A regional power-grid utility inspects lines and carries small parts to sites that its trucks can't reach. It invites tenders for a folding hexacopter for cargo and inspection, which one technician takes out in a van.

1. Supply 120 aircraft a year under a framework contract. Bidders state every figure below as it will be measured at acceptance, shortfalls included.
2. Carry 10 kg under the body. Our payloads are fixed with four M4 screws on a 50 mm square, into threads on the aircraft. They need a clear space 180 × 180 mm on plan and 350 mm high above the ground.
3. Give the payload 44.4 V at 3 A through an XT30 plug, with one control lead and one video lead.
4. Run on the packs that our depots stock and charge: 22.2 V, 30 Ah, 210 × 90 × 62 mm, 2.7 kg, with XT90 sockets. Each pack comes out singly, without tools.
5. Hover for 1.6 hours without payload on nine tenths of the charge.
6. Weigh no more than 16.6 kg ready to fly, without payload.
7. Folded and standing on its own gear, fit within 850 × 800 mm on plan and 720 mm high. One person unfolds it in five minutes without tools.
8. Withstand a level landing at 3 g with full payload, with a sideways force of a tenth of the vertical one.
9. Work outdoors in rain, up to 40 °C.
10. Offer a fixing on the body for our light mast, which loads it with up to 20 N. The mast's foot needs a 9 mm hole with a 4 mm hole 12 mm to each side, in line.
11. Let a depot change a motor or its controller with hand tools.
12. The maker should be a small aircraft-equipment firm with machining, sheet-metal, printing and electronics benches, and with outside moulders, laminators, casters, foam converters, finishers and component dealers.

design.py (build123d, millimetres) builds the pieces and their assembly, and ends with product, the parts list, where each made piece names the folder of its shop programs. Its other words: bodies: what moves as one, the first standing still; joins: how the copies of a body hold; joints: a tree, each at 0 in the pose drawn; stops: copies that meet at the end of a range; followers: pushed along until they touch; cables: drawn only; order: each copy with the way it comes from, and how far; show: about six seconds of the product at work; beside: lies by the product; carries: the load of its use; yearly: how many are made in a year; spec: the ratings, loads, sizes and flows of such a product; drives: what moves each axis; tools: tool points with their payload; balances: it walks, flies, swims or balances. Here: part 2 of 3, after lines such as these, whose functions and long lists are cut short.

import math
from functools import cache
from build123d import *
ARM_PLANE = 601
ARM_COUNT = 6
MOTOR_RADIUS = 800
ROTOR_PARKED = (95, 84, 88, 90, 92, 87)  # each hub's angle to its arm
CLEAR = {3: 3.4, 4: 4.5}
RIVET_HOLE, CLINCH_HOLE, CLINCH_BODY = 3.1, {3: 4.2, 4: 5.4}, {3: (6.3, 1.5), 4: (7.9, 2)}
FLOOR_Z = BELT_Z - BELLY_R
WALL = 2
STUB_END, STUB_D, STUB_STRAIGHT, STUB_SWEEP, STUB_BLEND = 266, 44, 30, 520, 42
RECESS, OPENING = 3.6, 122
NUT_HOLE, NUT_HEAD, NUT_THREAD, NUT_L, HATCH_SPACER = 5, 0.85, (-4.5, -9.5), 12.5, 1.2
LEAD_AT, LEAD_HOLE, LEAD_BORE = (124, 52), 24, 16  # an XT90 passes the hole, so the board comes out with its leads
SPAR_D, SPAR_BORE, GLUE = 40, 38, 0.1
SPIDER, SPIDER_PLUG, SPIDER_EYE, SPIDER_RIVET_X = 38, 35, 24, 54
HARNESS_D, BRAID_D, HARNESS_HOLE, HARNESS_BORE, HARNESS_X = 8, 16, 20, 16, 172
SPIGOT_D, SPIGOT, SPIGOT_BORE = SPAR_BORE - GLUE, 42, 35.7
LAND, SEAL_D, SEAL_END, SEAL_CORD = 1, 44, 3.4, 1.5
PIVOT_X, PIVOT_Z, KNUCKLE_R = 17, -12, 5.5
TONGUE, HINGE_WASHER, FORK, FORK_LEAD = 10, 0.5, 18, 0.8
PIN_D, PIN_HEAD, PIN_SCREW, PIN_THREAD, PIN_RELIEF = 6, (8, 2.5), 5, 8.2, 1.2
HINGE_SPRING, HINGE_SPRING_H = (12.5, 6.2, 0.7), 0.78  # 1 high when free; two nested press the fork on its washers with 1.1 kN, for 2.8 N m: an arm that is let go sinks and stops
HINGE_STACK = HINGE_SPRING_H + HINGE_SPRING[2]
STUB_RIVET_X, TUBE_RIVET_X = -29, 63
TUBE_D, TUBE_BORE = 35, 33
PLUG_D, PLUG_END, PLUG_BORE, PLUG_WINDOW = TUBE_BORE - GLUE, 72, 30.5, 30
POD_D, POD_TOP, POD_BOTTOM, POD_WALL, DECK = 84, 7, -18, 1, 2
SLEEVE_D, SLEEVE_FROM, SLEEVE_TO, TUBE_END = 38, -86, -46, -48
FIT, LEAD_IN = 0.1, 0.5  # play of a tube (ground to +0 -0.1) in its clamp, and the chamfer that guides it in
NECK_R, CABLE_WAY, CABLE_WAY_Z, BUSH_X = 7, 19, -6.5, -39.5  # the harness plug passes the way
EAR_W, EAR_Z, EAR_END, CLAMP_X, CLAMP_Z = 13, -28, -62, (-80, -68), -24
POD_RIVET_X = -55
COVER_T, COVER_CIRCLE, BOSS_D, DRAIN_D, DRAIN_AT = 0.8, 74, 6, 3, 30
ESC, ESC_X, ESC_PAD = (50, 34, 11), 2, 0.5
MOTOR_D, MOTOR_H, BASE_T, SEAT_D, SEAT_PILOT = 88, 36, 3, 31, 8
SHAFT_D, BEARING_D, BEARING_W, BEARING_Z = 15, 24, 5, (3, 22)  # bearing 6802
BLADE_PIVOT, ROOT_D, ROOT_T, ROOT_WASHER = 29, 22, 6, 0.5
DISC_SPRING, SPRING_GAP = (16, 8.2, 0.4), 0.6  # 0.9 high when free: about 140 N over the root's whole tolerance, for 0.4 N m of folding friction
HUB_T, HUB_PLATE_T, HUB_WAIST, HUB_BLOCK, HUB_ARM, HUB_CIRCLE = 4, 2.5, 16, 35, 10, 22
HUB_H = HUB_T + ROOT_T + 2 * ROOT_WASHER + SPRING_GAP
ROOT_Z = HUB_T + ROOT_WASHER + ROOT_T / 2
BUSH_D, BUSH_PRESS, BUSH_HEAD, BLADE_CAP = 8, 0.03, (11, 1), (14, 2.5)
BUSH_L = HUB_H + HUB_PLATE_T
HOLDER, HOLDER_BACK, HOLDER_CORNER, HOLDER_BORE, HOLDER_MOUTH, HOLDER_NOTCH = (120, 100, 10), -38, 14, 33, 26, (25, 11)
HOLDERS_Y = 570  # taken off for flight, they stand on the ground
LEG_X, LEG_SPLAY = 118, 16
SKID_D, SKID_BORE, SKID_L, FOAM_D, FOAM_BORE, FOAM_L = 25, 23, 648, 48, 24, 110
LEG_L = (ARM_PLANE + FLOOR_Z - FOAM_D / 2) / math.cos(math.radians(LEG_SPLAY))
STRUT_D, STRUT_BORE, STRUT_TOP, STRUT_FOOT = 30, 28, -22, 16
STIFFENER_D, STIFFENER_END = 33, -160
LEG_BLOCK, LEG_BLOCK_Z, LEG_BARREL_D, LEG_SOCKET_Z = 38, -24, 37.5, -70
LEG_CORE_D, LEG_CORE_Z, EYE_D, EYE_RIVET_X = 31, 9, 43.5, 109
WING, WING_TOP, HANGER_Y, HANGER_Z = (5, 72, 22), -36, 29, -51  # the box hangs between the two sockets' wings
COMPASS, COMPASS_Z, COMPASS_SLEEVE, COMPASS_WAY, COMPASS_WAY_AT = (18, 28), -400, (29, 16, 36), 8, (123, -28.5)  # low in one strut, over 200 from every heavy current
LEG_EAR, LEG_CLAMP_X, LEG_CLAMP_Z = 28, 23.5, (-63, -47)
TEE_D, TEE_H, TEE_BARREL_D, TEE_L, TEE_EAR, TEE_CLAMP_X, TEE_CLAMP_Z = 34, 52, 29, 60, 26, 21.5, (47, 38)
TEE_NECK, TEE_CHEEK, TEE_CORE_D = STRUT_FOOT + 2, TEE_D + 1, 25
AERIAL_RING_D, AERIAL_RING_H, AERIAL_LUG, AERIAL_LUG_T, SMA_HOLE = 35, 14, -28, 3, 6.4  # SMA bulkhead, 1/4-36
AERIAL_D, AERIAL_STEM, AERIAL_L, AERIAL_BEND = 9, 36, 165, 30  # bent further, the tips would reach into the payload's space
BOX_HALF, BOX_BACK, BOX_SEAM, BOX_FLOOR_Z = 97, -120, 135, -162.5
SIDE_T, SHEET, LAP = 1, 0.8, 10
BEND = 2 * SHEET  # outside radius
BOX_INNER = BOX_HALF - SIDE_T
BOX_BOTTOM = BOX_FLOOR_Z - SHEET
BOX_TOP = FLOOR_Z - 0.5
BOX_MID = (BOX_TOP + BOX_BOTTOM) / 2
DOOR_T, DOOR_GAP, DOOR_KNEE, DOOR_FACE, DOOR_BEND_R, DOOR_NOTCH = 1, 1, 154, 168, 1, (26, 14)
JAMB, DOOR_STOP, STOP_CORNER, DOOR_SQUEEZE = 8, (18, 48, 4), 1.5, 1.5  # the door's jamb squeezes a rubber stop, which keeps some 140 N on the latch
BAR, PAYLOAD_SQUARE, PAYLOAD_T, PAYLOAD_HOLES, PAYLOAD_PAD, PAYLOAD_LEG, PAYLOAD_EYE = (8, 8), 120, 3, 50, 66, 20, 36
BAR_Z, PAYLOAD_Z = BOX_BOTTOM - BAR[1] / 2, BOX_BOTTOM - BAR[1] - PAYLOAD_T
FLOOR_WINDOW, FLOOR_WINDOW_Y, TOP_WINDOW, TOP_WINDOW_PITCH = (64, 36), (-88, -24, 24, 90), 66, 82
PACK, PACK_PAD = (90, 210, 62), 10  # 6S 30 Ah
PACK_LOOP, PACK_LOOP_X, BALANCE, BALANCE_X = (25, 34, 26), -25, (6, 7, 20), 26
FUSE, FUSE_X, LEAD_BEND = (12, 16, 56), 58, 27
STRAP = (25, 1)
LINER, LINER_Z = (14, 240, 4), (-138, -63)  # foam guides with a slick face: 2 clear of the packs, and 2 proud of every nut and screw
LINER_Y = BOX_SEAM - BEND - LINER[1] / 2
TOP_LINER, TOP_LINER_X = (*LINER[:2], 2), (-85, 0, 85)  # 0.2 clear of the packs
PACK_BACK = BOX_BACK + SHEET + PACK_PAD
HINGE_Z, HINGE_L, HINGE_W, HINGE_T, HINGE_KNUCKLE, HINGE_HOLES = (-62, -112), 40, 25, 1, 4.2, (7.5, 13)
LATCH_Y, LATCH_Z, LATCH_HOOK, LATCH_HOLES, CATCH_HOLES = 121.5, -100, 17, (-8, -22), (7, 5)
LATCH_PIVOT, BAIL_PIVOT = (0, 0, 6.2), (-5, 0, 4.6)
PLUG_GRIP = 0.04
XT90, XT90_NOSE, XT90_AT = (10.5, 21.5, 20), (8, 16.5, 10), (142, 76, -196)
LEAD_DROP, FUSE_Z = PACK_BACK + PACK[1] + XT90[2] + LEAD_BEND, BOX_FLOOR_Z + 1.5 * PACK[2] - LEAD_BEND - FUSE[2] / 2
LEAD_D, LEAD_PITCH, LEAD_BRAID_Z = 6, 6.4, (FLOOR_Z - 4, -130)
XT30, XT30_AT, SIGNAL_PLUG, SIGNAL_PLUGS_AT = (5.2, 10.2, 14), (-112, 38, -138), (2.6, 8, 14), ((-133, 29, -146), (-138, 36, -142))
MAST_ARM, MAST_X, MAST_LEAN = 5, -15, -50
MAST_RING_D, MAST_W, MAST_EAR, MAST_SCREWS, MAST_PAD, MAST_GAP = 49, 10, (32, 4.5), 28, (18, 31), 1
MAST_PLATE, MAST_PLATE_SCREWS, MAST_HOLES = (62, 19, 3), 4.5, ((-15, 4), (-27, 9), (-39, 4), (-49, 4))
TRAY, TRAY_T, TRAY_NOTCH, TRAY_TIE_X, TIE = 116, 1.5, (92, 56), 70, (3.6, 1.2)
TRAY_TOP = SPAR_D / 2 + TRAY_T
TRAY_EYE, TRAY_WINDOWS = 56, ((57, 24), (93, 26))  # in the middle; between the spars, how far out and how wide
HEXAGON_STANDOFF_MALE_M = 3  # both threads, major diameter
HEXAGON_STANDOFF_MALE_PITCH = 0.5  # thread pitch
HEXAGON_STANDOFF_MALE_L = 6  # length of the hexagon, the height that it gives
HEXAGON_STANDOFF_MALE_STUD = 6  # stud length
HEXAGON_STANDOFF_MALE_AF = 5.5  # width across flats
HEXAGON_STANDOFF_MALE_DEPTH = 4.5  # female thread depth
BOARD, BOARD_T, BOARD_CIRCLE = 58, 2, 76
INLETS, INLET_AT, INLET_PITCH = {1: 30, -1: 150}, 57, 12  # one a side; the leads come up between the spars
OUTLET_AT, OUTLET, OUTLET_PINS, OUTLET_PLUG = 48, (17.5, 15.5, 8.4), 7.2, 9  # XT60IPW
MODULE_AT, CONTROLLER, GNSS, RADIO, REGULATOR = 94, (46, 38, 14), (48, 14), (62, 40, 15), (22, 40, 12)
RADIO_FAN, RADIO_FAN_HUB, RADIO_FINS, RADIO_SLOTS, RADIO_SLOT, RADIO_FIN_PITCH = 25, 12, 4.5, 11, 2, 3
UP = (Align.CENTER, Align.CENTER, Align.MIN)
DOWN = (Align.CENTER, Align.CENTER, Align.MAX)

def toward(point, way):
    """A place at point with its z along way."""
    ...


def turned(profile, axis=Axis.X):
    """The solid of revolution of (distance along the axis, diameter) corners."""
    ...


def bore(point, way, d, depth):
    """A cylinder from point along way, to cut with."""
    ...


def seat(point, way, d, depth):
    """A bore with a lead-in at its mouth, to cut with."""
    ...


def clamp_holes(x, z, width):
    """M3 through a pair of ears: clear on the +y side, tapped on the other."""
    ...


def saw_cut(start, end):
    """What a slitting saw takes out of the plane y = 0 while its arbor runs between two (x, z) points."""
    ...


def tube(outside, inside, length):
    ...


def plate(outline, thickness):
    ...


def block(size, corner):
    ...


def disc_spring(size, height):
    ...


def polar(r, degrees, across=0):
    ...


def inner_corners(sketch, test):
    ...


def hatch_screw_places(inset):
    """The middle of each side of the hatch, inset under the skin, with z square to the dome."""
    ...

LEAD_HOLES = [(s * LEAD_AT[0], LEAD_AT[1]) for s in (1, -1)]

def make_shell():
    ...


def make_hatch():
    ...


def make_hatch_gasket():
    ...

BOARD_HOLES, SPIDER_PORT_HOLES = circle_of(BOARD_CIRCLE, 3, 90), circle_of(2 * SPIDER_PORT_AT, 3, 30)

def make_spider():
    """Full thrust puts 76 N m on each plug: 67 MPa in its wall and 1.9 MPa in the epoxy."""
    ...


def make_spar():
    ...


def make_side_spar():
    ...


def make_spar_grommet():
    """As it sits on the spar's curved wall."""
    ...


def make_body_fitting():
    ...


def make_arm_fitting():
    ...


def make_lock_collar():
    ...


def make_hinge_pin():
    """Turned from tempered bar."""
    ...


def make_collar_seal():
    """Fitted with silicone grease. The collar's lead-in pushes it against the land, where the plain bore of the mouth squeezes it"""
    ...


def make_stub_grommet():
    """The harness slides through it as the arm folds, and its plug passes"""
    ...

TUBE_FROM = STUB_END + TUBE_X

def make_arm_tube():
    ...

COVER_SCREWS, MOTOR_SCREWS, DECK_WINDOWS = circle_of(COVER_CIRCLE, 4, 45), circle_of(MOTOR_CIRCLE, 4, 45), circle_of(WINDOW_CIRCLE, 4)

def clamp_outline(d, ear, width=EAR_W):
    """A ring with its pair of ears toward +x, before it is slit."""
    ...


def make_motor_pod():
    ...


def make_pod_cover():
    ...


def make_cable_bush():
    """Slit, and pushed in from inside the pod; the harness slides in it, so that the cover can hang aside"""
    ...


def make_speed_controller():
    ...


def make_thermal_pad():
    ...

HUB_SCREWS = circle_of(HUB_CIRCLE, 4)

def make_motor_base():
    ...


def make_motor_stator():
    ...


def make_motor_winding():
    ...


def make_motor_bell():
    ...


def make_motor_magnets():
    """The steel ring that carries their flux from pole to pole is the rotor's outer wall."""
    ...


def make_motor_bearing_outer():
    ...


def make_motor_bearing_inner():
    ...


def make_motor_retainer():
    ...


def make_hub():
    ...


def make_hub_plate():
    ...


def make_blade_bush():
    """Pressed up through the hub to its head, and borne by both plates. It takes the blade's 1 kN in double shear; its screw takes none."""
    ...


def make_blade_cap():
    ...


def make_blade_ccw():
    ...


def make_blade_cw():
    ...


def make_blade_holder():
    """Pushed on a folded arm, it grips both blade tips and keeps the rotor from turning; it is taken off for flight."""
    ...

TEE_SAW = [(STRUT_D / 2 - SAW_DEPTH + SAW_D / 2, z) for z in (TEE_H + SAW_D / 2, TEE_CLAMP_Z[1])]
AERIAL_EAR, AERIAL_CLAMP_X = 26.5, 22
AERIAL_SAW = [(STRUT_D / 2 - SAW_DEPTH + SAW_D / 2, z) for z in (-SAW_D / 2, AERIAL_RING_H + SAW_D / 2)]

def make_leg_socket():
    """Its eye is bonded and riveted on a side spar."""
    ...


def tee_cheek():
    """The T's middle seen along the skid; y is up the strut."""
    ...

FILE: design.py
def make_tee_fitting():
    clamp, cheek = clamp_outline(TEE_D, TEE_EAR), tee_cheek()
    with BuildPart() as tee:
        extrude(Plane.XZ * cheek, amount=TEE_CHEEK / 2, both=True)
        add(bore((0, -TEE_L / 2, 0), (0, 1, 0), TEE_BARREL_D, TEE_L))
        extrude(Plane.XY.offset(TEE_NECK) * clamp, amount=TEE_H - TEE_NECK)
        add(seat((0, TEE_L / 2, 0), (0, -1, 0), SKID_D + 2 * FIT, TEE_L), mode=Mode.SUBTRACT)
        add(seat((0, 0, TEE_H), (0, 0, -1), STRUT_D + FIT, TEE_H - STRUT_FOOT), mode=Mode.SUBTRACT)
        add(bore((0, 0, 0), (0, 0, 1), TEE_CORE_D, STRUT_FOOT), mode=Mode.SUBTRACT)
        for z in TEE_CLAMP_Z:
            add(clamp_holes(TEE_CLAMP_X, z, EAR_W), mode=Mode.SUBTRACT)
        add(saw_cut(*TEE_SAW), mode=Mode.SUBTRACT)
    return tee.part


def make_strut():
    return tube(STRUT_D, STRUT_BORE, LEG_L + STRUT_TOP - STRUT_FOOT)


def make_strut_stiffener():
    return tube(STIFFENER_D, STRUT_D + 2 * FIT, STRUT_TOP - STIFFENER_END)


def make_compass():
    with BuildPart() as stick:
        Cylinder(COMPASS[0] / 2, COMPASS[1])
        fillet(stick.edges().filter_by(GeomType.CIRCLE), 2)
    return stick.part


def make_compass_sleeve():
    return tube(*COMPASS_SLEEVE)  # squeezed between compass and strut


def make_compass_grommet():
    """Slit, and pushed in round the lead once its plug has passed"""
    return turned([(1.5, 4), (1.5, COMPASS_WAY + 2), (0, COMPASS_WAY + 2), (0, COMPASS_WAY + 0.4), (-7, COMPASS_WAY + 0.4), (-8, COMPASS_WAY - 1), (-8, 4)], Axis.Z)


def make_skid():
    return tube(SKID_D, SKID_BORE, SKID_L)


def make_skid_sleeve():
    return tube(FOAM_D, FOAM_BORE, FOAM_L)  # pushed on for use on hard ground


def make_skid_plug():
    with BuildPart() as plug:
        add(turned([(-13, SKID_BORE - 4), (-13, SKID_BORE - 1), (-12, SKID_BORE), (0, SKID_BORE), (0, SKID_D), (4, SKID_D), (4, 0), (0, 0), (0, SKID_BORE - 4)], Axis.Z))
        fillet(plug.edges().group_by(Axis.Z)[-1], 1.6)
    return plug.part


def aerial_clamp_outline(lug=True):
    ring = clamp_outline(AERIAL_RING_D, AERIAL_EAR)
    with BuildSketch() as outline:
        add(ring)
        if lug:
            SlotCenterPoint((AERIAL_LUG / 2, 0), (AERIAL_LUG, 0), EAR_W)
            fillet(inner_corners(outline, lambda x, y: AERIAL_LUG + 1 < x < 0 and abs(abs(y) - EAR_W / 2) < 0.01), 3.2)
    return outline.sketch


def make_antenna_clamp():
    foot, ring = aerial_clamp_outline(), aerial_clamp_outline(lug=False)
    with BuildPart() as clamp:
        extrude(foot, amount=AERIAL_LUG_T)
        extrude(ring, amount=AERIAL_RING_H)
        add(seat((0, 0, AERIAL_RING_H), (0, 0, -1), STRUT_D + FIT, AERIAL_RING_H), mode=Mode.SUBTRACT)
        with Locations((AERIAL_LUG, 0)):
            Hole(SMA_HOLE / 2)
        add(clamp_holes(AERIAL_CLAMP_X, AERIAL_RING_H / 2, EAR_W), mode=Mode.SUBTRACT)
        add(saw_cut(*AERIAL_SAW), mode=Mode.SUBTRACT)
    return clamp.part


SMA_D, SMA_L = 6.35, 9


def make_antenna():
    rod = turned([(0, 0), (0, AERIAL_D), (AERIAL_L - 2, AERIAL_D - 1), (AERIAL_L, AERIAL_D - 4), (AERIAL_L, 0)], Axis.Z)
    with BuildPart() as antenna:
        Cylinder(SMA_D / 2, SMA_L, align=UP)
        Cylinder(AERIAL_D / 2 + 0.5, AERIAL_STEM, align=DOWN)
        with Locations((0, 0, -AERIAL_STEM)):
            Sphere(AERIAL_D / 2 + 1.5)
        with Locations(Pos(0, 0, -AERIAL_STEM) * Rot(0, AERIAL_BEND - 180, 0)):
            add(rod)
    return antenna.part


# ---------------------------------------------------------------- battery box
HINGE_Y = BOX_SEAM + DOOR_GAP / 2
SIDE_HANGER_HOLES = [(s * HANGER_Y, HANGER_Z) for s in (1, -1)]
SIDE_BAR_HOLES = [(s * PAYLOAD_SQUARE / 2, BAR_Z) for s in (1, -1)]
SIDE_HINGE_HOLES = [(HINGE_Y - HINGE_HOLES[0], z + s * HINGE_HOLES[1]) for z in HINGE_Z for s in (1, -1)]
DOOR_HINGE_HOLES = [(HINGE_Y + HINGE_HOLES[0], z) for _, z in SIDE_HINGE_HOLES]
SIDE_LATCH_HOLES = [(LATCH_Y + y, LATCH_Z) for y in LATCH_HOLES]
DOOR_CATCH_HOLES = [(LATCH_Y + LATCH_HOOK + CATCH_HOLES[0], LATCH_Z + s * CATCH_HOLES[1]) for s in (1, -1)]
PAYLOAD_SCREWS = [(sx * PAYLOAD_SQUARE / 2, sy * PAYLOAD_SQUARE / 2) for sx in (1, -1) for sy in (1, -1)]
PAYLOAD_NUTS = [(sx * PAYLOAD_HOLES / 2, sy * PAYLOAD_HOLES / 2) for sx in (1, -1) for sy in (1, -1)]


def box_side_outline(fitting_holes):
    """x runs along the box and y up; an ear hangs down at each cross bar."""
    with BuildSketch() as outline:
        with Locations((BOX_BACK, BOX_BOTTOM)):
            Rectangle(BOX_SEAM - BOX_BACK, BOX_TOP - BOX_BOTTOM, align=Align.MIN)
        with Locations(*[(y, z - 7) for y, z in SIDE_BAR_HOLES]):
            RectangleRounded(24, 24, 4, align=(Align.CENTER, Align.MIN))
        fillet(inner_corners(outline, lambda x, y: abs(y - BOX_BOTTOM) < 0.01 and abs(x) < PAYLOAD_SQUARE - 10), 2.5)
        for spots, d in ((fitting_holes, CLINCH_HOLE[3]), (SIDE_HANGER_HOLES, CLINCH_HOLE[4]), (SIDE_BAR_HOLES, CLEAR[4])):
            with Locations(*spots):
                Circle(d / 2, mode=Mode.SUBTRACT)
    return outline.sketch


def make_hinge_side():
    return plate(box_side_outline(SIDE_HINGE_HOLES), SIDE_T)


def make_latch_side():
    return plate(box_side_outline(SIDE_LATCH_HOLES), SIDE_T)


# The flat middles of floor, top and back, and their flanges: which way the edge faces, how far out it is, its length, and up or down
DECK_W, DECK_L, BACK_H = 2 * (BOX_INNER - BEND), BOX_SEAM - BOX_BACK - BEND, BOX_TOP - BOX_BOTTOM - 2 * (SHEET + BEND)
DECK_Y = BOX_BACK + DECK_L / 2
TOP_FLANGES = [(turn, DECK_W / 2, DECK_L, 1) for turn in (0, 180)]
FLOOR_FLANGES = [*TOP_FLANGES, (90, DECK_L / 2, DECK_W - LAP, -1)]  # the last stiffens the sill
BACK_FLANGES = [*[(turn, DECK_W / 2, BACK_H - 2 * LAP + BEND, 1) for turn in (0, 180)], *[(turn, BACK_H / 2, DECK_W - LAP, 1) for turn in (90, 270)]]


def flange(length):
    """A square bend that starts at x = 0, and its leg."""
    with BuildPart() as bent:
        with BuildSketch(Plane.XZ):
            with Locations((0, BEND)):
                Circle(BEND)
                Circle(BEND - SHEET, mode=Mode.SUBTRACT)
            Rectangle(BEND, BEND, align=Align.MIN, mode=Mode.INTERSECT)
            with Locations((BEND - SHEET, BEND)):
                Rectangle(SHEET, LAP - BEND, align=Align.MIN)
        extrude(amount=length / 2, both=True)
    return bent.part


def folded(middle, flanges):
    legs = [Rot(0, 0, turn) * Pos(reach, 0, SHEET * (up < 0)) * Rot(180 * (up < 0), 0, 0) * flange(length) for turn, reach, length, up in flanges]
    with BuildPart() as sheet:
        extrude(middle, amount=SHEET, dir=(0, 0, 1))
        add(legs)
    return sheet.part


def box_floor_outline():
    with BuildSketch() as outline:
        Rectangle(DECK_W, DECK_L)
        with Locations(*[(sx * PACK[0] / 2, y - DECK_Y) for sx in (1, -1) for y in FLOOR_WINDOW_Y]):  # air for the packs
            SlotOverall(*FLOOR_WINDOW, mode=Mode.SUBTRACT)
    return outline.sketch


def make_box_floor():
    return folded(box_floor_outline(), FLOOR_FLANGES)  # it ends at the seam: the leads leave behind the door, downward


def box_top_outline():
    with BuildSketch() as outline:
        Rectangle(DECK_W, DECK_L)
        with GridLocations(PACK[0], TOP_WINDOW_PITCH, 2, 3):
            Circle(TOP_WINDOW / 2, mode=Mode.SUBTRACT)
    return outline.sketch


def make_box_top():
    return folded(box_top_outline(), TOP_FLANGES)  # it carries sideways loads from the back to the wings


def box_back_outline():
    with BuildSketch() as outline:
        Rectangle(DECK_W, BACK_H)
    return outline.sketch


def make_box_back():
    return folded(box_back_outline(), BACK_FLANGES)


BAR_TAP = 10


def make_cross_bar():
    with BuildPart() as bar:
        Box(2 * BOX_INNER, *BAR)
        for s in (1, -1):
            add(bore((s * BOX_INNER, 0, 0), (-s, 0, 0), 4, BAR_TAP), mode=Mode.SUBTRACT)
            add(bore((s * PAYLOAD_SQUARE / 2, 0, -BAR[1]), (0, 0, 1), 4, 2 * BAR[1]), mode=Mode.SUBTRACT)
    return bar.part


def payload_plate_outline():
    with BuildSketch() as outline:  # four M4 on a 120 square; a gimbal or a release bolts to the nuts on the 50 square
        Rectangle(PAYLOAD_PAD, PAYLOAD_PAD)
        for turn in (45, -45):
            SlotCenterToCenter(math.hypot(PAYLOAD_SQUARE, PAYLOAD_SQUARE), PAYLOAD_LEG, rotation=turn)
        fillet(inner_corners(outline, lambda x, y: math.hypot(x, y) < PAYLOAD_HOLES), 12)
        for spots, d in ((PAYLOAD_SCREWS, CLEAR[4]), (PAYLOAD_NUTS, CLINCH_HOLE[4]), ([(0, 0)], PAYLOAD_EYE)):
            with Locations(*spots):
                Circle(d / 2, mode=Mode.SUBTRACT)
    return outline.sketch


def make_payload_plate():
    """Its own screws are sunk in the underside, so that a wide payload lies flat on it."""
    flat, sink = plate(payload_plate_outline(), PAYLOAD_T), turned([(0, 0), (0, 9), (4.5, 0)], Axis.Z)
    with BuildPart() as sunk:
        add(flat)
        with Locations(*PAYLOAD_SCREWS):
            add(sink, mode=Mode.SUBTRACT)
    return sunk.part


DOOR_TOP = BOX_TOP - 0.5
DOOR_HALF = [(BOX_HALF, BOX_SEAM + DOOR_GAP), (BOX_HALF, DOOR_KNEE), (BOX_HALF - (DOOR_FACE - DOOR_KNEE), DOOR_FACE)]


def make_door():
    skew = DOOR_T * math.tan(math.radians(22.5))
    seam = DOOR_HALF[0][1]
    outside = [*DOOR_HALF, *[(-x, y) for x, y in DOOR_HALF[::-1]], (JAMB - BOX_HALF, seam)]
    half = [(x - dx, y - dy) for (x, y), (dx, dy) in zip(DOOR_HALF, ((DOOR_T, 0), (DOOR_T, skew), (skew, DOOR_T)))]
    inside = [*half, *[(-x, y) for x, y in half[:0:-1]], (DOOR_T - BOX_HALF, seam + DOOR_T), (JAMB - BOX_HALF, seam + DOOR_T)]
    with BuildPart() as door:
        with BuildSketch(Plane.XY.offset(BOX_BOTTOM)):
            with BuildLine():
                FilletPolyline(*outside, radius=DOOR_BEND_R + DOOR_T)
                FilletPolyline(*inside, radius=DOOR_BEND_R)
                Line(outside[0], inside[0])
                Line(outside[-1], inside[-1])
            make_face()
        extrude(amount=DOOR_TOP - BOX_BOTTOM, dir=(0, 0, 1))
        with BuildSketch(Plane.XZ.offset(-DOOR_FACE)):  # finger notch
            with Locations((0, DOOR_TOP)):
                SlotCenterToCenter(2 * DOOR_NOTCH[1], DOOR_NOTCH[0], rotation=90)
        extrude(amount=2 * DOOR_T, mode=Mode.SUBTRACT)
        for side, holes in ((1, DOOR_HINGE_HOLES), (-1, DOOR_CATCH_HOLES)):
            add([bore((side * BOX_HALF, y, z), (-side, 0, 0), CLINCH_HOLE[3], DOOR_T) for y, z in holes], mode=Mode.SUBTRACT)
    return door.part


def make_door_stop():
    return block(DOOR_STOP, STOP_CORNER)


def make_battery_pack():
    """Its front carries the XT90 socket, the balance socket and a loop to pull it by"""
    wide, reach, high = PACK_LOOP
    with BuildPart() as pack:
        with BuildSketch(Plane.YZ.offset(PACK_LOOP_X)):
            with Locations((PACK[1], 0)):
                SlotOverall(2 * reach, high)
                SlotOverall(2 * reach - 3, high - 3, mode=Mode.SUBTRACT)
        extrude(amount=wide / 2, both=True)
        with BuildSketch(Plane.XZ):
            RectangleRounded(PACK[0], PACK[2], 5)
        extrude(amount=-PACK[1])
        for x, (across, deep, up) in ((0, (XT90_NOSE[0], XT90_NOSE[2], XT90_NOSE[1])), (BALANCE_X, BALANCE)):
            with Locations((x, PACK[1], 0)):
                Box(across, deep, up, align=(Align.CENTER, Align.MAX, Align.CENTER), mode=Mode.SUBTRACT)
    return pack.part


BACK_PAD, PAD_CORNER = (150, 80, PACK_PAD), 5


def make_back_pad():
    return block(BACK_PAD, PAD_CORNER)


def make_pack_liner():
    return block(LINER, PAD_CORNER)


def make_top_liner():
    return block(TOP_LINER, PAD_CORNER)


def make_pack_fuse():
    with BuildPart() as fuse:  # bolted between two lugs and sleeved
        Box(*FUSE)
        fillet(fuse.edges().filter_by(Axis.Z), 4)
    return fuse.part


def make_pack_strap():
    front = PACK_BACK + PACK[1]
    half = [(BOX_INNER, -100), (BOX_INNER, 40), (PACK[0] + STRAP[1], 80), (PACK[0] + STRAP[1], front + STRAP[1]), (PACK[0], front), (PACK[0], 80), (BOX_INNER - STRAP[1], 40), (BOX_INNER - STRAP[1], -100)]
    other = [(-x, y) for x, y in half]
    with BuildPart() as strap:  # across the fronts of all four packs, where its two halves overlap and open; drawn as one
        with BuildSketch():
            Polygon(*half[:4], *other[3::-1], *other[:3:-1], *half[4:], align=None)
        extrude(amount=STRAP[0] / 2, both=True)
    return strap.part


def hinge_leaf(side, knuckles):
    pitch, width = HINGE_L / 3, HINGE_W / 2 - HINGE_KNUCKLE / 2 - 0.2
    with BuildPart() as leaf:
        with Locations((side * (HINGE_W - width) / 2, 0, 0)):
            Box(width, HINGE_L, HINGE_T, align=UP)
        for k in knuckles:
            wide = pitch - 0.15 * (k == 0)
            with Locations((side * (HINGE_KNUCKLE / 4 + 0.1), k * pitch, 0)):
                Box(HINGE_KNUCKLE / 2 + 0.2, wide, HINGE_T, align=UP)
            add(bore((0, k * pitch - wide / 2, HINGE_KNUCKLE / 2), (0, 1, 0), HINGE_KNUCKLE, wide))
        with Locations(*[(side * HINGE_HOLES[0], s * HINGE_HOLES[1], 0) for s in (1, -1)]):
            Hole(1.65)
        add(bore((0, -HINGE_L / 2, HINGE_KNUCKLE / 2), (0, 1, 0), 2.2 if side < 0 else 2.26, HINGE_L), mode=Mode.ADD if side < 0 else Mode.SUBTRACT)
    return leaf.part


def make_hinge_fixed_leaf():
    return hinge_leaf(-1, (-1, 1))


def make_hinge_moving_leaf():
    return hinge_leaf(1, (0,))


LATCH_W, LATCH_T, LEVER_W, LEVER_R, LEVER_TAIL, PADDLE_D, BAIL_D, LATCH_PIN = 18, 1, 12, 4.8, -31, 15, 2, 2.5


def make_latch_base():
    wide, ear = LEVER_W - 2 * LATCH_T - 0.3, LEVER_R - LATCH_T - 0.3
    with BuildPart() as base:
        with Locations((ear, 0, 0)):
            Box(27 + ear, wide, LATCH_T, align=(Align.MAX, Align.CENTER, Align.MIN))
        with BuildSketch(Plane.XZ):
            with Locations((0, LATCH_PIVOT[2])):
                Circle(ear)
            Rectangle(2 * ear, LATCH_PIVOT[2], align=(Align.CENTER, Align.MIN))
        extrude(amount=wide / 2, both=True)
        with Locations((0, 0, LATCH_T)):
            Box(3 * ear, wide - 2 * LATCH_T, 20, align=UP, mode=Mode.SUBTRACT)
        with Locations(*[(x, 0, 0) for x in LATCH_HOLES]):
            Hole(1.6)
        add(bore((0, -LEVER_W / 2 - 0.7, LATCH_PIVOT[2]), (0, 1, 0), LATCH_PIN, LEVER_W + 1.4))
        add([bore((0, s * (LEVER_W / 2 + 0.1), LATCH_PIVOT[2]), (0, s, 0), 1.6 * LATCH_PIN, 0.6) for s in (1, -1)])
    return base.part


def make_latch_lever():
    top = LATCH_PIVOT[2] + LEVER_R
    with BuildPart() as lever:
        with BuildSketch(Plane.XZ):
            with Locations((0, LATCH_PIVOT[2])):
                Circle(LEVER_R)
            Polygon((0, top), (0.75 * LEVER_TAIL, top), (0.75 * LEVER_TAIL, top - 2), (BAIL_PIVOT[0] - 1, BAIL_PIVOT[2] - 2), (0, LATCH_PIVOT[2] - LEVER_R + 0.2), align=None)
        extrude(amount=LEVER_W / 2, both=True)
        with Locations((0, 0, top - LATCH_T)):
            Box(80, LEVER_W - 2 * LATCH_T, 20, align=DOWN, mode=Mode.SUBTRACT)
        with Locations((0, 0, top)):
            Box(20, LEVER_W - 2 * LATCH_T, 4, align=(Align.MIN, Align.CENTER, Align.CENTER), mode=Mode.SUBTRACT)
        with Locations((0.75 * LEVER_TAIL - PADDLE_D / 4, 0, top)):  # finger paddle
            Cylinder(PADDLE_D / 2, LATCH_T, align=DOWN)
        for (x, _, z), d in ((LATCH_PIVOT, LATCH_PIN), (BAIL_PIVOT, BAIL_D)):
            add(bore((x, -LEVER_W, z), (0, 1, 0), d + 0.1, 2 * LEVER_W), mode=Mode.SUBTRACT)
    return lever.part


def make_latch_bail():
    y, (x, _, z), end = (LATCH_W - BAIL_D) / 2, BAIL_PIVOT, LATCH_HOOK + BAIL_D / 2
    with BuildPart() as bail:
        with BuildLine():
            FilletPolyline((x, LATCH_T - LEVER_W / 2, z), (x, -y, z), (end, -y, z), (end, y, z), (x, y, z), (x, LEVER_W / 2 - LATCH_T, z), radius=1.8)
        with BuildSketch(Plane((x, LATCH_T - LEVER_W / 2, z), z_dir=(0, 1, 0))):
            Circle(BAIL_D / 2)
        sweep()
    return bail.part


def make_catch_plate():
    top = BAIL_PIVOT[2] + 0.75 * BAIL_D
    with BuildPart() as catch:
        Box(11, LATCH_W, LATCH_T, align=(Align.MIN, Align.CENTER, Align.MIN))
        with BuildSketch(Plane.XZ):
            with BuildLine():
                Polyline((0, LATCH_T), (0, 0), (-LATCH_T, LATCH_T), (-LATCH_T, top))
                RadiusArc((-LATCH_T, top), (BAIL_D, top + BAIL_D + LATCH_T), BAIL_D + LATCH_T)
                Line((BAIL_D, top + BAIL_D + LATCH_T), (BAIL_D, top + BAIL_D))
                RadiusArc((BAIL_D, top + BAIL_D), (0, top), -BAIL_D)
                Line((0, top), (0, LATCH_T))
            make_face()
        extrude(amount=4.75, both=True)
        with Locations(*[(CATCH_HOLES[0], s * CATCH_HOLES[1], 0) for s in (1, -1)]):
            Hole(1.6, 2 * LATCH_T)
    return catch.part


# ---------------------------------------------------------------- mast foot
def mast_clamp_outline(pad=True):
    with BuildSketch() as outline:
        Circle(MAST_RING_D / 2)
        Rectangle(2 * MAST_EAR[0], 2 * MAST_EAR[1])
        if pad:
            Rectangle(*MAST_PAD, align=(Align.CENTER, Align.MIN))
        fillet(inner_corners(outline, lambda x, y: y > 1 and abs(math.hypot(x, y) - MAST_RING_D / 2) < 0.01), 2.2)
        with Locations((0, MAST_GAP / 2)):
            Rectangle(100, 50, align=(Align.CENTER, Align.MAX), mode=Mode.SUBTRACT)
        Circle(STUB_D / 2, mode=Mode.SUBTRACT)
    return outline.sketch


def make_mast_clamp():
    outline = mast_clamp_outline()
    with BuildPart() as half:
        extrude(outline, amount=MAST_W / 2, both=True)
        for s in (1, -1):
            add(bore((s * MAST_SCREWS, 0, 0), (0, 1, 0), CLEAR[3], MAST_EAR[1] + 1), mode=Mode.SUBTRACT)
            add(bore((s * MAST_PLATE_SCREWS, MAST_PAD[1], 0), (0, -1, 0), 3, 12), mode=Mode.SUBTRACT)
    return half.part


def make_mast_clamp_cap():
    outline = mast_clamp_outline(pad=False)
    with BuildPart() as cap:
        extrude(outline, amount=MAST_W / 2, both=True)
        add([bore((s * MAST_SCREWS, 0, 0), (0, 1, 0), 3, MAST_EAR[1] + 1) for s in (1, -1)], mode=Mode.SUBTRACT)
    return cap.part


def mast_bracket_outline():
    with BuildSketch() as outline:
        with Locations((MAST_W / 2 + 1, 0)):
            RectangleRounded(*MAST_PLATE[:2], 5, align=(Align.MAX, Align.CENTER))
        with Locations((0, MAST_PLATE_SCREWS), (0, -MAST_PLATE_SCREWS)):
            Circle(CLEAR[3] / 2, mode=Mode.SUBTRACT)
        for x, d in MAST_HOLES:
            with Locations((x, 0)):
                Circle(d / 2, mode=Mode.SUBTRACT)
    return outline.sketch


def make_mast_bracket():
    return plate(mast_bracket_outline(), MAST_PLATE[2])


# ---------------------------------------------------------------- electrics
def inlet_pad(side, pole):
    return polar(INLET_AT, INLETS[side], -pole * INLET_PITCH / 2)


def board_outline():
    with BuildSketch() as outline:
        RegularPolygon(BOARD, 6, major_radius=False, rotation=30)
        with Locations(*BOARD_HOLES):
            Circle(1.6, mode=Mode.SUBTRACT)
        with Locations(*[inlet_pad(side, pole) for side in INLETS for pole in (1, -1)]):  # the battery leads
            Circle(2.2, mode=Mode.SUBTRACT)
        with PolarLocations(OUTLET_AT, ARM_COUNT), GridLocations(0, OUTLET_PINS, 1, 2):
            Circle(1.35, mode=Mode.SUBTRACT)
        with PolarLocations(OUTLET_AT + 3.65, ARM_COUNT):  # signal pins
            SlotOverall(2, 1, rotation=90, mode=Mode.SUBTRACT)
    return outline.sketch


def make_power_board():
    return plate(board_outline(), BOARD_T)


def make_outlet_socket(grip=PLUG_GRIP):
    with BuildPart() as socket:
        Box(OUTLET[0] - 7.5, *OUTLET[1:], align=(Align.MIN, Align.CENTER, Align.MIN))
        with Locations((0, 0, OUTLET[2] / 2)):
            Box(OUTLET[0], OUTLET[1] - 2 + grip, OUTLET[2] - 2 + grip, align=(Align.MIN, Align.CENTER, Align.CENTER))
    return socket.part


def make_harness_plug():
    nose = make_outlet_socket(grip=0)
    with BuildPart() as plug:
        with Locations((OUTLET[0] - 7.4, 0, 0.1)):
            Box(7.4 + OUTLET_PLUG, OUTLET[1], OUTLET[2] - 0.2, align=(Align.MIN, Align.CENTER, Align.MIN))
        chamfer(plug.edges().filter_by(Axis.X).group_by(Axis.Y)[-1], 0.8)  # the key
        add(nose, mode=Mode.SUBTRACT)
    return plug.part

def xt90(nose):
    """One half of a pair, keyed by two chamfers; the halves meet at z = 0."""
    with BuildPart() as half:
        Box(*XT90, align=UP if nose else DOWN)
        chamfer(half.edges().filter_by(Axis.Z).group_by(Axis.Y)[-1], 2.5)
        Box(XT90_NOSE[0] + nose * PLUG_GRIP, XT90_NOSE[1] + nose * PLUG_GRIP, XT90_NOSE[2], align=DOWN, mode=Mode.ADD if nose else Mode.SUBTRACT)
        with Locations(*[(s * XT90[0] / 2, 0, z if nose else -z - 6) for s in (1, -1) for z in (5, 8, 11)]):  # finger grips
            Box(0.8, 12, 1.2, mode=Mode.SUBTRACT)
    return half.part


def make_main_plug():
    return xt90(True)


def make_pack_plug():
    return xt90(False)


def make_payload_plug():
    with BuildPart() as plug:
        Box(*XT30, align=UP)
        chamfer(plug.edges().filter_by(Axis.Z).group_by(Axis.Y)[-1], 1.4)
        with GridLocations(0, XT30[1] / 2, 1, 2):
            Hole(1, XT30[2] / 2)
    return plug.part


def make_signal_plug():
    with BuildPart() as plug:
        Box(*SIGNAL_PLUG, align=UP)
        with GridLocations(0, 2.54, 1, 3):
            Box(1, 1, 6, align=UP, mode=Mode.SUBTRACT)
    return plug.part


def make_lead_grommet():
    return turned([(-2, LEAD_BORE), (-2, LEAD_HOLE + 4), (0, LEAD_HOLE + 4), (0, LEAD_HOLE), (WALL, LEAD_HOLE), (WALL, LEAD_HOLE + 2), (WALL + 2, LEAD_HOLE - 1), (WALL + 2, LEAD_BORE)], Axis.Z)


def make_lead_tie():
    with BuildPart() as tie:  # round a pair of main leads: a pull on the plug ends on the grommet, not on the solder
        with BuildSketch():
            SlotCenterToCenter(LEAD_PITCH, LEAD_PITCH + 2 * TIE[1], rotation=90)
            SlotCenterToCenter(LEAD_PITCH, LEAD_PITCH, rotation=90, mode=Mode.SUBTRACT)
        extrude(amount=TIE[0])
        with Locations((0, LEAD_PITCH + TIE[1] / 2, 0)):
            Box(5, 4.5, 5, align=(Align.CENTER, Align.MIN, Align.MIN))
    return tie.part


def make_tray_tie():
    with BuildPart() as tie:  # round a spar, and over the tray
        with BuildSketch(Plane.YZ):
            for grow, mode in ((TIE[1], Mode.ADD), (0, Mode.SUBTRACT)):
                Circle(SPAR_D / 2 + grow, mode=mode)
                Rectangle(SPAR_D + 2 * grow, TRAY_TOP + grow, align=(Align.CENTER, Align.MIN), mode=mode)
        extrude(amount=TIE[0] / 2, both=True)
    return tie.part


def tray_outline():
    """A lobe between each two spars; it lies on them and on the spider."""
    with BuildSketch() as outline:
        RegularPolygon(TRAY, ARM_COUNT, major_radius=False)
        with PolarLocations(TRAY_NOTCH[0], ARM_COUNT):
            RectangleRounded(TRAY, TRAY_NOTCH[1], 6, align=(Align.MIN, Align.CENTER), mode=Mode.SUBTRACT)
        Circle(TRAY_EYE / 2, mode=Mode.SUBTRACT)
        for reach, d in TRAY_WINDOWS:
            with PolarLocations(reach, ARM_COUNT, 30):
                Circle(d / 2, mode=Mode.SUBTRACT)
        with PolarLocations(SPIDER_RIVET_X, ARM_COUNT):
            Circle(4.5, mode=Mode.SUBTRACT)
        with PolarLocations(TRAY_TIE_X, ARM_COUNT), GridLocations(0, SPAR_D + TIE[1], 1, 2):
            Circle(CLEAR[4] / 2, mode=Mode.SUBTRACT)
        with Locations(*BOARD_HOLES):
            Circle(CLEAR[3] / 2, mode=Mode.SUBTRACT)
    return outline.sketch


def make_avionics_tray():
    return plate(tray_outline(), TRAY_T)


SOCKET_PITCH, SOCKET_SUNK = 11, 1.5


def module(size, sockets):
    """A cased unit with its keyed sockets along the +x and -x sides; the larger ones have two more toward the board."""
    with BuildPart() as case:
        add(block(size, 3))
        chamfer(case.edges().group_by(Axis.Z)[-1], 1)
        with Locations((0, 0, size[2] / 2)), GridLocations(size[0], SOCKET_PITCH, 2, sockets):
            Box(2 * SOCKET_SUNK, 8, 4, mode=Mode.SUBTRACT)
        if sockets > 1:
            with Locations((0, -size[1] / 2, size[2] / 2)), GridLocations(2 * SOCKET_PITCH, 0, 2, 1):
                Box(12, 2 * SOCKET_SUNK, 4, mode=Mode.SUBTRACT)
    return case.part


def make_flight_controller():
    return module(CONTROLLER, 3)


def make_radio():
    """A fan sunk in its lid draws air from under the hatch and blows it out between the fins"""
    case = module(RADIO, 3)
    with BuildPart() as radio:
        add(case)
        with Locations((0, 0, RADIO[2])):
            with GridLocations(0, RADIO_FIN_PITCH, 1, RADIO_SLOTS):
                Box(RADIO[0], RADIO_SLOT, RADIO_FINS, align=DOWN, mode=Mode.SUBTRACT)
            Cylinder(RADIO_FAN / 2, RADIO_FINS, align=DOWN, mode=Mode.SUBTRACT)
            Cylinder(RADIO_FAN_HUB / 2, RADIO_FINS, align=DOWN)
            with PolarLocations(RADIO_FAN / 4, 9):
                Box(RADIO_FAN / 2 - 2, 0.8, RADIO_FINS - 1, align=DOWN)
    return radio.part


def make_regulator():
    return module(REGULATOR, 1)


def make_satellite_receiver():
    with BuildPart() as puck:
        Cylinder(GNSS[0] / 2, GNSS[1], align=UP)
        fillet(puck.edges().group_by(Axis.Z)[-1], 4)
    return puck.part


# ---------------------------------------------------------------- fasteners
def screw(head, d, length):
    """head: (height, diameter) corners from the shank outward."""
    top = max(z for z, _ in head)
    with BuildPart() as bolt:
        add(turned([(-length, 0), (-length, 0.77 * d), (-length + 0.12 * d, d), *head, (top, 0)], Axis.Z))
        with BuildSketch(Plane.XY.offset(top)):
            RegularPolygon(0.32 * d, 6, major_radius=False)
        extrude(amount=-0.35 * d, mode=Mode.SUBTRACT)
    return bolt.part


def make_button_screw(d, length):
    return screw([(0, d), (0, 1.9 * d), (0.08 * d, 1.9 * d), (0.22 * d, 1.73 * d), (0.42 * d, 1.3 * d), (0.55 * d, 0.8 * d)], d, length)


def make_cap_screw(d, length):
    head = {3: 5.5, 4: 7}[d]
    return screw([(0, d), (0, head), (0.9 * d, head), (d, 0.9 * head)], d, length)


def make_countersunk_screw(d, length):
    return screw([(-0.62 * d, d), (0, 2.24 * d)], d, length)


def make_nut(height, d=3, flats=5.5, ring=0):
    with BuildPart() as nut:
        with BuildSketch():
            RegularPolygon(flats / 2, 6, major_radius=False)
        extrude(amount=height)
        if ring:
            Cylinder(0.46 * flats, height + ring, align=UP)
        Hole(d / 2)
    return nut.part


def make_clinch_nut(d):
    body, high = CLINCH_BODY[d]
    return turned([(-0.9, d), (-0.9, CLINCH_HOLE[d]), (0, CLINCH_HOLE[d]), (0, body), (high, body), (high, d)], Axis.Z)


def make_rivet(grip):
    """A 3 mm blind rivet as set, its mandrel broken off inside the head."""
    return turned([(0.4, 0), (0.4, 2), (1.3, 2), (1, 4.2), (0.45, 6.3), (0, 6.3), (0, 3), (-grip, 3), (-grip - 1.2, 4.3), (-grip - 3, 3.2), (-grip - 3, 0)], Axis.Z)


def make_hatch_nut():
    """Closed at its end, as it stands outside the gasket."""
    start, end = NUT_THREAD
    return turned([(NUT_HEAD, 3.2), (NUT_HEAD, 8), (0, 8), (0, 4.9), (-NUT_L, 4.9), (-NUT_L, 0), (end - 1.5, 0), (end - 0.8, 3), (start, 3), (start, 3.2)], Axis.Z)


def make_hexagon_standoff_male_standoff():
    up, down = (Align.CENTER, Align.CENTER, Align.MIN), (Align.CENTER, Align.CENTER, Align.MAX)
    with BuildPart() as standoff:
        Cylinder(0.59 * HEXAGON_STANDOFF_MALE_AF, HEXAGON_STANDOFF_MALE_L, align=up)
        chamfer(standoff.edges().filter_by(GeomType.CIRCLE), 0.08 * HEXAGON_STANDOFF_MALE_AF)  # turned ends, which cut the hexagon's corners
        with BuildSketch():
            RegularPolygon(HEXAGON_STANDOFF_MALE_AF / 2, 6, major_radius=False, rotation=30)
        extrude(amount=HEXAGON_STANDOFF_MALE_L, mode=Mode.INTERSECT)
        with Locations((0, 0, HEXAGON_STANDOFF_MALE_L)):
            Cylinder(HEXAGON_STANDOFF_MALE_M / 2, HEXAGON_STANDOFF_MALE_DEPTH, align=down, mode=Mode.SUBTRACT)  # female thread, at its major diameter
        Cylinder(HEXAGON_STANDOFF_MALE_M / 2 - 0.65 * HEXAGON_STANDOFF_MALE_PITCH, 1.5 * HEXAGON_STANDOFF_MALE_PITCH, align=down)  # undercut
        with Locations((0, 0, -1.5 * HEXAGON_STANDOFF_MALE_PITCH)):
            Cylinder(HEXAGON_STANDOFF_MALE_M / 2, HEXAGON_STANDOFF_MALE_STUD - 1.5 * HEXAGON_STANDOFF_MALE_PITCH, align=down)  # stud
        chamfer(standoff.edges().group_by(Axis.Z)[0], 0.6 * HEXAGON_STANDOFF_MALE_PITCH)
    return standoff.part


# ---------------------------------------------------------------- places
AIR = Pos(0, 0, ARM_PLANE)
ALONG_X, FLIP = Rot(0, 90, 0), Rot(180, 0, 0)
ARMS = [AIR * Rot(0, 0, 360 * k / ARM_COUNT) for k in range(ARM_COUNT)]
HINGES = [arm * Pos(STUB_END, 0, 0) for arm in ARMS]
PODS = [arm * Pos(MOTOR_RADIUS, 0, 0) for arm in ARMS]
MOTORS = [pod * Pos(0, 0, POD_TOP) for pod in PODS]
BELLS = [motor * Rot(0, 0, angle) for motor, angle in zip(MOTORS, ROTOR_PARKED)]
HUBS = [bell * Pos(0, 0, MOTOR_H) for bell in BELLS]
ROOTS = [hub * Rot(0, 0, turn) * Pos(BLADE_PIVOT, 0, ROOT_Z) for hub in HUBS for turn in (0, 180)]
LEGS = [AIR * Rot(0, 0, turn) * Pos(LEG_X, 0, FLOOR_Z) * Rot(0, -LEG_SPLAY, 0) for turn in (0, 180)]
TEES = [leg * Pos(0, 0, -LEG_L) for leg in LEGS]
SKID_ENDS = [tee * toward((0, s * SKID_L / 2, 0), (0, s, 0)) for tee in TEES for s in (1, -1)]
AERIALS = [leg * Pos(0, 0, STIFFENER_END - AERIAL_RING_H) for leg in LEGS]
MAST = HINGES[MAST_ARM] * Pos(MAST_X, 0, 0) * Rot(MAST_LEAN, 0, 0)
DOOR_HINGES = [AIR * Location(Plane((BOX_HALF, HINGE_Y, z), x_dir=(0, 1, 0), z_dir=(1, 0, 0))) for z in HINGE_Z]
LATCH = AIR * Location(Plane((-BOX_HALF, LATCH_Y, LATCH_Z), x_dir=(0, 1, 0), z_dir=(-1, 0, 0)))
SIDEWAYS = Location(Plane.YZ)
ON_FC, ON_GNSS, ON_RADIO, ON_5V, ON_12V = [AIR * Rot(0, 0, angle - 90) * Pos(0, MODULE_AT, TRAY_TOP) for angle in (270, 330, 90, 210, 30)]  # the tray's lobes, y outward
MAIN_PLUGS = [AIR * Pos(s * XT90_AT[0], *XT90_AT[1:]) * Rot(0, 0, 90 + 90 * s) for s in (1, -1)]
PACKS = [AIR * Pos(s * PACK[0] / 2, PACK_BACK, BOX_FLOOR_Z + k * PACK[2]) for k in (0.5, 1.5) for s in (1, -1)]
LINERS = [AIR * Pos(s * BOX_INNER, LINER_Y, z) * Rot(0, -90 * s, 0) for s in (1, -1) for z in LINER_Z]
COMPASS_PLACE = LEGS[0] * Pos(0, 0, COMPASS_Z)
SIDE_ARMS, OTHER_ARMS = (0, 3), (1, 2, 4, 5)


def across(x, z, half):
    """Places on both flanks of an arm, z pointing outward."""
    return [toward((x, s * half, z), (0, s, 0)) for s in (1, -1)]


def on_side(side, holes, depth=0, way=1):
    """Places at (y, z) holes in one side of the box, depth under its outer face; z points out, or in if way is -1."""
    return [AIR * toward((side * (BOX_HALF - depth), y, z), (side * way, 0, 0)) for y, z in holes]


def on_floor(holes, z, turn=Location()):
    return [AIR * Pos(x, y, z) * turn for x, y in holes]


SIDE_FITTINGS, DOOR_FITTINGS = ((1, SIDE_HINGE_HOLES), (-1, SIDE_LATCH_HOLES)), ((1, DOOR_HINGE_HOLES), (-1, DOOR_CATCH_HOLES))

if __name__ == "__main__":
    def copies(piece, places):
        return [place * piece for place in places]

    m3x6, m3x10, m4x8, clamp_screw, lock_nut = make_button_screw(3, 6), make_button_screw(3, 10), make_button_screw(4, 8), make_cap_screw(3, 12), make_nut(4.7, PIN_SCREW, 8, ring=1.5)
    regulator, xt90_plug, m4x10, m4_nut = make_regulator(), make_main_plug(), make_button_screw(4, 10), make_clinch_nut(4)
    assembly = Compound(children=[
        AIR * make_shell(),  # Shell-1
        AIR * make_hatch(),  # Hatch-1
        AIR * make_hatch_gasket(),  # Hatch gasket-1
        *copies(make_hatch_nut(), [AIR * p for p in hatch_screw_places(RECESS)]),  # Hatch nut
        *copies(tube(7, 3.2, HATCH_SPACER), [AIR * p for p in hatch_screw_places(RECESS - NUT_HEAD)]),  # Hatch spacer
        *copies(make_button_screw(3, 12), [AIR * p for p in hatch_screw_places(0)]),  # Hatch screw
        AIR * make_spider(),  # Spider-1
        *copies(make_spar(), [ARMS[k] for k in OTHER_ARMS]),  # Spar
        *copies(make_side_spar(), [ARMS[k] for k in SIDE_ARMS]),  # Side spar
        *copies(make_rivet((SPAR_D - SPIGOT_BORE) / 2 + 0.1), [arm * Pos(SPIDER_RIVET_X, 0, SPAR_D / 2) for arm in ARMS]),  # Spider rivet
        *copies(make_spar_grommet(), [arm * Pos(HARNESS_X, 0, 0) for arm in ARMS]),  # Spar grommet
        *copies(make_lead_grommet(), on_floor(LEAD_HOLES, FLOOR_Z)),  # Lead grommet
        *copies(make_body_fitting(), HINGES),  # Body fitting
        *copies(make_stub_grommet(), [h * Pos(-SPIGOT, 0, 0) for h in HINGES]),  # Stub grommet
        *copies(make_rivet((STUB_D - SPIGOT_BORE) / 2 + 0.1), [h * p for h in HINGES for p in across(STUB_RIVET_X, 0, STUB_D / 2)]),  # Stub rivet
        *copies(make_collar_seal(), [h * Pos(LAND + SEAL_CORD / 2, 0, 0) * ALONG_X for h in HINGES]),  # Collar seal
        *copies(make_arm_fitting(), HINGES),  # Arm fitting
        *copies(make_lock_collar(), HINGES),  # Lock collar
        *copies(make_hinge_pin(), [h * across(PIVOT_X, PIVOT_Z, FORK / 2 + HINGE_STACK)[0] for h in HINGES]),  # Hinge pin
        *copies(disc_spring(HINGE_SPRING, HINGE_SPRING_H), [h * across(PIVOT_X, PIVOT_Z, FORK / 2 + k * HINGE_SPRING[2])[0] for h in HINGES for k in (0, 1)]),  # Hinge spring
        *copies(lock_nut, [h * across(PIVOT_X, PIVOT_Z, FORK / 2)[1] for h in HINGES]),  # Hinge nut
        *copies(tube(2 * KNUCKLE_R, PIN_D + 0.2, HINGE_WASHER), [h * p for h in HINGES for p in across(PIVOT_X, PIVOT_Z, TONGUE / 2)]),  # Hinge washer
        *copies(make_arm_tube(), [arm * Pos(TUBE_FROM, 0, 0) for arm in ARMS]),  # Arm tube
        *copies(make_rivet((TUBE_D - PLUG_BORE) / 2 + 0.1), [h * p for h in HINGES for p in across(TUBE_RIVET_X, 0, TUBE_D / 2)]),  # Tube rivet
        *copies(make_motor_pod(), PODS),  # Motor pod
        *copies(clamp_screw, [pod * across(x, CLAMP_Z, EAR_W / 2)[0] for pod in PODS for x in CLAMP_X]),  # Pod clamp screw
        *copies(make_rivet((SLEEVE_D - TUBE_BORE) / 2 + 0.1), [pod * across(POD_RIVET_X, 0, SLEEVE_D / 2)[0] for pod in PODS]),  # Pod rivet
        *copies(make_cable_bush(), [pod * Pos(BUSH_X, 0, CABLE_WAY_Z) for pod in PODS]),  # Cable bush
        *copies(make_pod_cover(), [pod * Pos(0, 0, POD_BOTTOM - COVER_T) for pod in PODS]),  # Pod cover
        *copies(m3x6, [pod * Pos(x, y, POD_BOTTOM - COVER_T) * FLIP for pod in PODS for x, y in COVER_SCREWS]),  # Cover screw
        *copies(make_thermal_pad(), [pod * Pos(ESC_X, 0, POD_BOTTOM) for pod in PODS]),  # Thermal pad
        *copies(make_speed_controller(), [pod * Pos(ESC_X, 0, POD_BOTTOM + ESC_PAD) for pod in PODS]),  # Speed controller
        *copies(m4x8, [pod * Pos(x, y, POD_TOP - DECK) * FLIP for pod in PODS for x, y in MOTOR_SCREWS]),  # Motor screw
        *copies(make_motor_base(), MOTORS),  # Motor base
        *copies(make_motor_stator(), MOTORS),  # Motor stator
        *copies(make_motor_winding(), MOTORS),  # Motor winding
        *copies(make_motor_bearing_outer(), [m * Pos(0, 0, z) for m in MOTORS for z in BEARING_Z]),  # Motor bearing outer ring
        *copies(make_motor_bearing_inner(), [m * Pos(0, 0, z) for m in MOTORS for z in BEARING_Z]),  # Motor bearing inner ring
        *copies(make_motor_bell(), BELLS),  # Motor bell
        *copies(make_motor_magnets(), BELLS),  # Motor magnet ring
        *copies(make_motor_retainer(), BELLS),  # Motor retainer
        *copies(make_hub(), HUBS),  # Hub
        *copies(make_hub_plate(), [hub * Pos(0, 0, HUB_H) for hub in HUBS]),  # Hub plate
        *copies(m3x10, [hub * Pos(x, y, HUB_T) for hub in HUBS for x, y in HUB_SCREWS[1::2]]),  # Hub screw
        *copies(make_button_screw(3, 20), [hub * Pos(x, y, HUB_H + HUB_PLATE_T) for hub in HUBS for x, y in HUB_SCREWS[::2]]),  # Hub plate screw
        *copies(make_blade_ccw(), [root for k, root in enumerate(ROOTS) if k // 2 % 2 == 0]),  # Blade CCW
        *copies(make_blade_cw(), [root for k, root in enumerate(ROOTS) if k // 2 % 2 == 1]),  # Blade CW
        *copies(tube(18, 8.4, ROOT_WASHER), [root * Pos(0, 0, z) for root in ROOTS for z in (-ROOT_T / 2 - ROOT_WASHER, ROOT_T / 2)]),  # Blade washer
        *copies(disc_spring(DISC_SPRING, SPRING_GAP), [root * Pos(0, 0, ROOT_T / 2 + ROOT_WASHER) for root in ROOTS]),  # Blade spring
        *copies(make_blade_bush(), [root * Pos(0, 0, -ROOT_Z) for root in ROOTS]),  # Blade bush
        *copies(make_blade_cap(), [root * Pos(0, 0, BUSH_L - ROOT_Z) for root in ROOTS]),  # Blade cap
        *copies(make_countersunk_screw(4, 12), [root * Pos(0, 0, BUSH_L + BLADE_CAP[1] - ROOT_Z) for root in ROOTS]),  # Blade screw
        *copies(make_blade_holder(), [Pos((k - ARM_COUNT / 2) * (HOLDER[2] + 1), HOLDERS_Y, HOLDER[1] / 2) * SIDEWAYS for k in range(ARM_COUNT)]),  # Blade holder
        *copies(make_leg_socket(), LEGS),  # Leg socket
        *copies(make_rivet((EYE_D - SPAR_BORE) / 2 + 0.1), [ARMS[k] * Pos(EYE_RIVET_X, 0, EYE_D / 2) for k in SIDE_ARMS]),  # Leg rivet
        *copies(clamp_screw, [leg * across(LEG_CLAMP_X, z, EAR_W / 2)[0] for leg in LEGS for z in LEG_CLAMP_Z]),  # Leg clamp screw
        *copies(make_strut(), [tee * Pos(0, 0, STRUT_FOOT) for tee in TEES]),  # Strut
        *copies(make_strut_stiffener(), [leg * Pos(0, 0, STIFFENER_END) for leg in LEGS]),  # Strut stiffener
        COMPASS_PLACE * make_compass(),  # Compass-1
        COMPASS_PLACE * Pos(0, 0, -COMPASS_SLEEVE[2] / 2) * make_compass_sleeve(),  # Compass sleeve-1
        AIR * across(*COMPASS_WAY_AT, LEG_BLOCK / 2)[1] * make_compass_grommet(),  # Compass grommet-1
        *copies(make_tee_fitting(), TEES),  # Tee fitting
        *copies(clamp_screw, [tee * across(TEE_CLAMP_X, z, EAR_W / 2)[0] for tee in TEES for z in TEE_CLAMP_Z]),  # Tee clamp screw
        *copies(make_skid(), [end * FLIP for end in SKID_ENDS[::2]]),  # Skid
        *copies(make_skid_sleeve(), [end * Pos(0, 0, 2 - FOAM_L) for end in SKID_ENDS]),  # Skid sleeve
        *copies(make_skid_plug(), SKID_ENDS),  # Skid plug
        *copies(make_antenna_clamp(), AERIALS),  # Antenna clamp
        *copies(clamp_screw, [a * across(AERIAL_CLAMP_X, AERIAL_RING_H / 2, EAR_W / 2)[0] for a in AERIALS]),  # Antenna clamp screw
        *copies(make_antenna(), [a * Pos(AERIAL_LUG, 0, 0) for a in AERIALS]),  # Antenna
        *copies(make_nut(2, SMA_D, 8), [a * Pos(AERIAL_LUG, 0, AERIAL_LUG_T) for a in AERIALS]),  # Antenna nut
        AIR * Pos(BOX_INNER, 0, 0) * SIDEWAYS * make_hinge_side(),  # Hinge side-1
        AIR * Pos(-BOX_HALF, 0, 0) * SIDEWAYS * make_latch_side(),  # Latch side-1
        AIR * Pos(0, DECK_Y, BOX_BOTTOM) * make_box_floor(),  # Box floor-1
        AIR * Pos(0, DECK_Y, BOX_TOP) * Rot(0, 180, 0) * make_box_top(),  # Box top-1
        AIR * Pos(0, BOX_BACK, BOX_MID) * Rot(-90, 0, 0) * make_box_back(),  # Box back-1
        *copies(make_cross_bar(), on_floor([(0, y) for y, _ in SIDE_BAR_HOLES], BAR_Z)),  # Cross bar
        *copies(m4x10, [p for s in (1, -1) for p in on_side(s, SIDE_BAR_HOLES)]),  # Cross bar screw
        *copies(m4_nut, [p for s in (1, -1) for p in on_side(s, SIDE_HANGER_HOLES, SIDE_T, -1)]),  # Hanger nut
        *copies(m4x8, [p for s in (1, -1) for p in on_side(s, SIDE_HANGER_HOLES, -WING[0])]),  # Hanger screw
        AIR * Pos(0, 0, PAYLOAD_Z) * make_payload_plate(),  # Payload plate-1
        *copies(m4_nut, on_floor(PAYLOAD_NUTS, PAYLOAD_Z + PAYLOAD_T)),  # Payload nut
        *copies(make_countersunk_screw(4, 10), on_floor(PAYLOAD_SCREWS, PAYLOAD_Z, FLIP)),  # Payload screw
        AIR * make_door(),  # Door-1
        *copies(make_hinge_fixed_leaf(), DOOR_HINGES),  # Hinge fixed leaf
        *copies(make_hinge_moving_leaf(), DOOR_HINGES),  # Hinge moving leaf
        LATCH * make_latch_base(),  # Latch base-1
        LATCH * make_latch_lever(),  # Latch lever-1
        LATCH * make_latch_bail(),  # Latch bail-1
        LATCH * Pos(LATCH_HOOK, 0, 0) * make_catch_plate(),  # Catch plate-1
        *copies(make_button_screw(3, 4), [p for s, holes in SIDE_FITTINGS + DOOR_FITTINGS for p in on_side(s, holes, -HINGE_T)]),  # Fitting screw
        *copies(make_clinch_nut(3), [p for s, holes in SIDE_FITTINGS + DOOR_FITTINGS for p in on_side(s, holes, SIDE_T, -1)]),  # Fitting nut
        AIR * Pos(0, PACK_BACK, BOX_MID) * Rot(90, 0, 0) * make_back_pad(),  # Back pad-1
        AIR * Pos(-BOX_INNER, BOX_SEAM + DOOR_GAP + DOOR_SQUEEZE - DOOR_STOP[0] / 2, LATCH_Z) * SIDEWAYS * make_door_stop(),  # Door stop-1
        *copies(make_pack_liner(), LINERS),  # Pack liner
        *copies(make_top_liner(), on_floor([(x, LINER_Y) for x in TOP_LINER_X], BOX_TOP - SHEET, FLIP)),  # Top liner
        *copies(make_battery_pack(), PACKS),  # Battery pack
        AIR * Pos(0, 0, BOX_FLOOR_Z + PACK[2]) * make_pack_strap(),  # Pack strap-1
        *copies(xt90_plug, [pack * Pos(0, PACK[1], 0) * Rot(-90, 0, 0) for pack in PACKS]),  # Link plug
        *copies(make_pack_fuse(), on_floor([(s * FUSE_X, LEAD_DROP) for s in (1, -1)], FUSE_Z)),  # Pack fuse
        *copies(make_lead_tie(), on_floor(LEAD_HOLES, FLOOR_Z + WALL + 2)),  # Lead tie
        *copies(xt90_plug, MAIN_PLUGS),  # Main plug
        *copies(make_pack_plug(), MAIN_PLUGS),  # Pack plug
        AIR * Pos(*XT30_AT) * make_payload_plug(),  # Payload plug-1
        *copies(make_signal_plug(), [AIR * Pos(*at) for at in SIGNAL_PLUGS_AT]),  # Signal plug
        MAST * SIDEWAYS * make_mast_clamp(),  # Mast clamp-1
        MAST * FLIP * SIDEWAYS * make_mast_clamp_cap(),  # Mast clamp cap-1
        *copies(make_cap_screw(3, 10), [MAST * Pos(0, s * MAST_SCREWS, MAST_EAR[1]) for s in (1, -1)]),  # Mast clamp screw
        MAST * Pos(0, 0, MAST_PAD[1]) * make_mast_bracket(),  # Mast bracket-1
        *copies(m3x10, [MAST * Pos(0, s * MAST_PLATE_SCREWS, MAST_PAD[1] + MAST_PLATE[2]) for s in (1, -1)]),  # Mast bracket screw
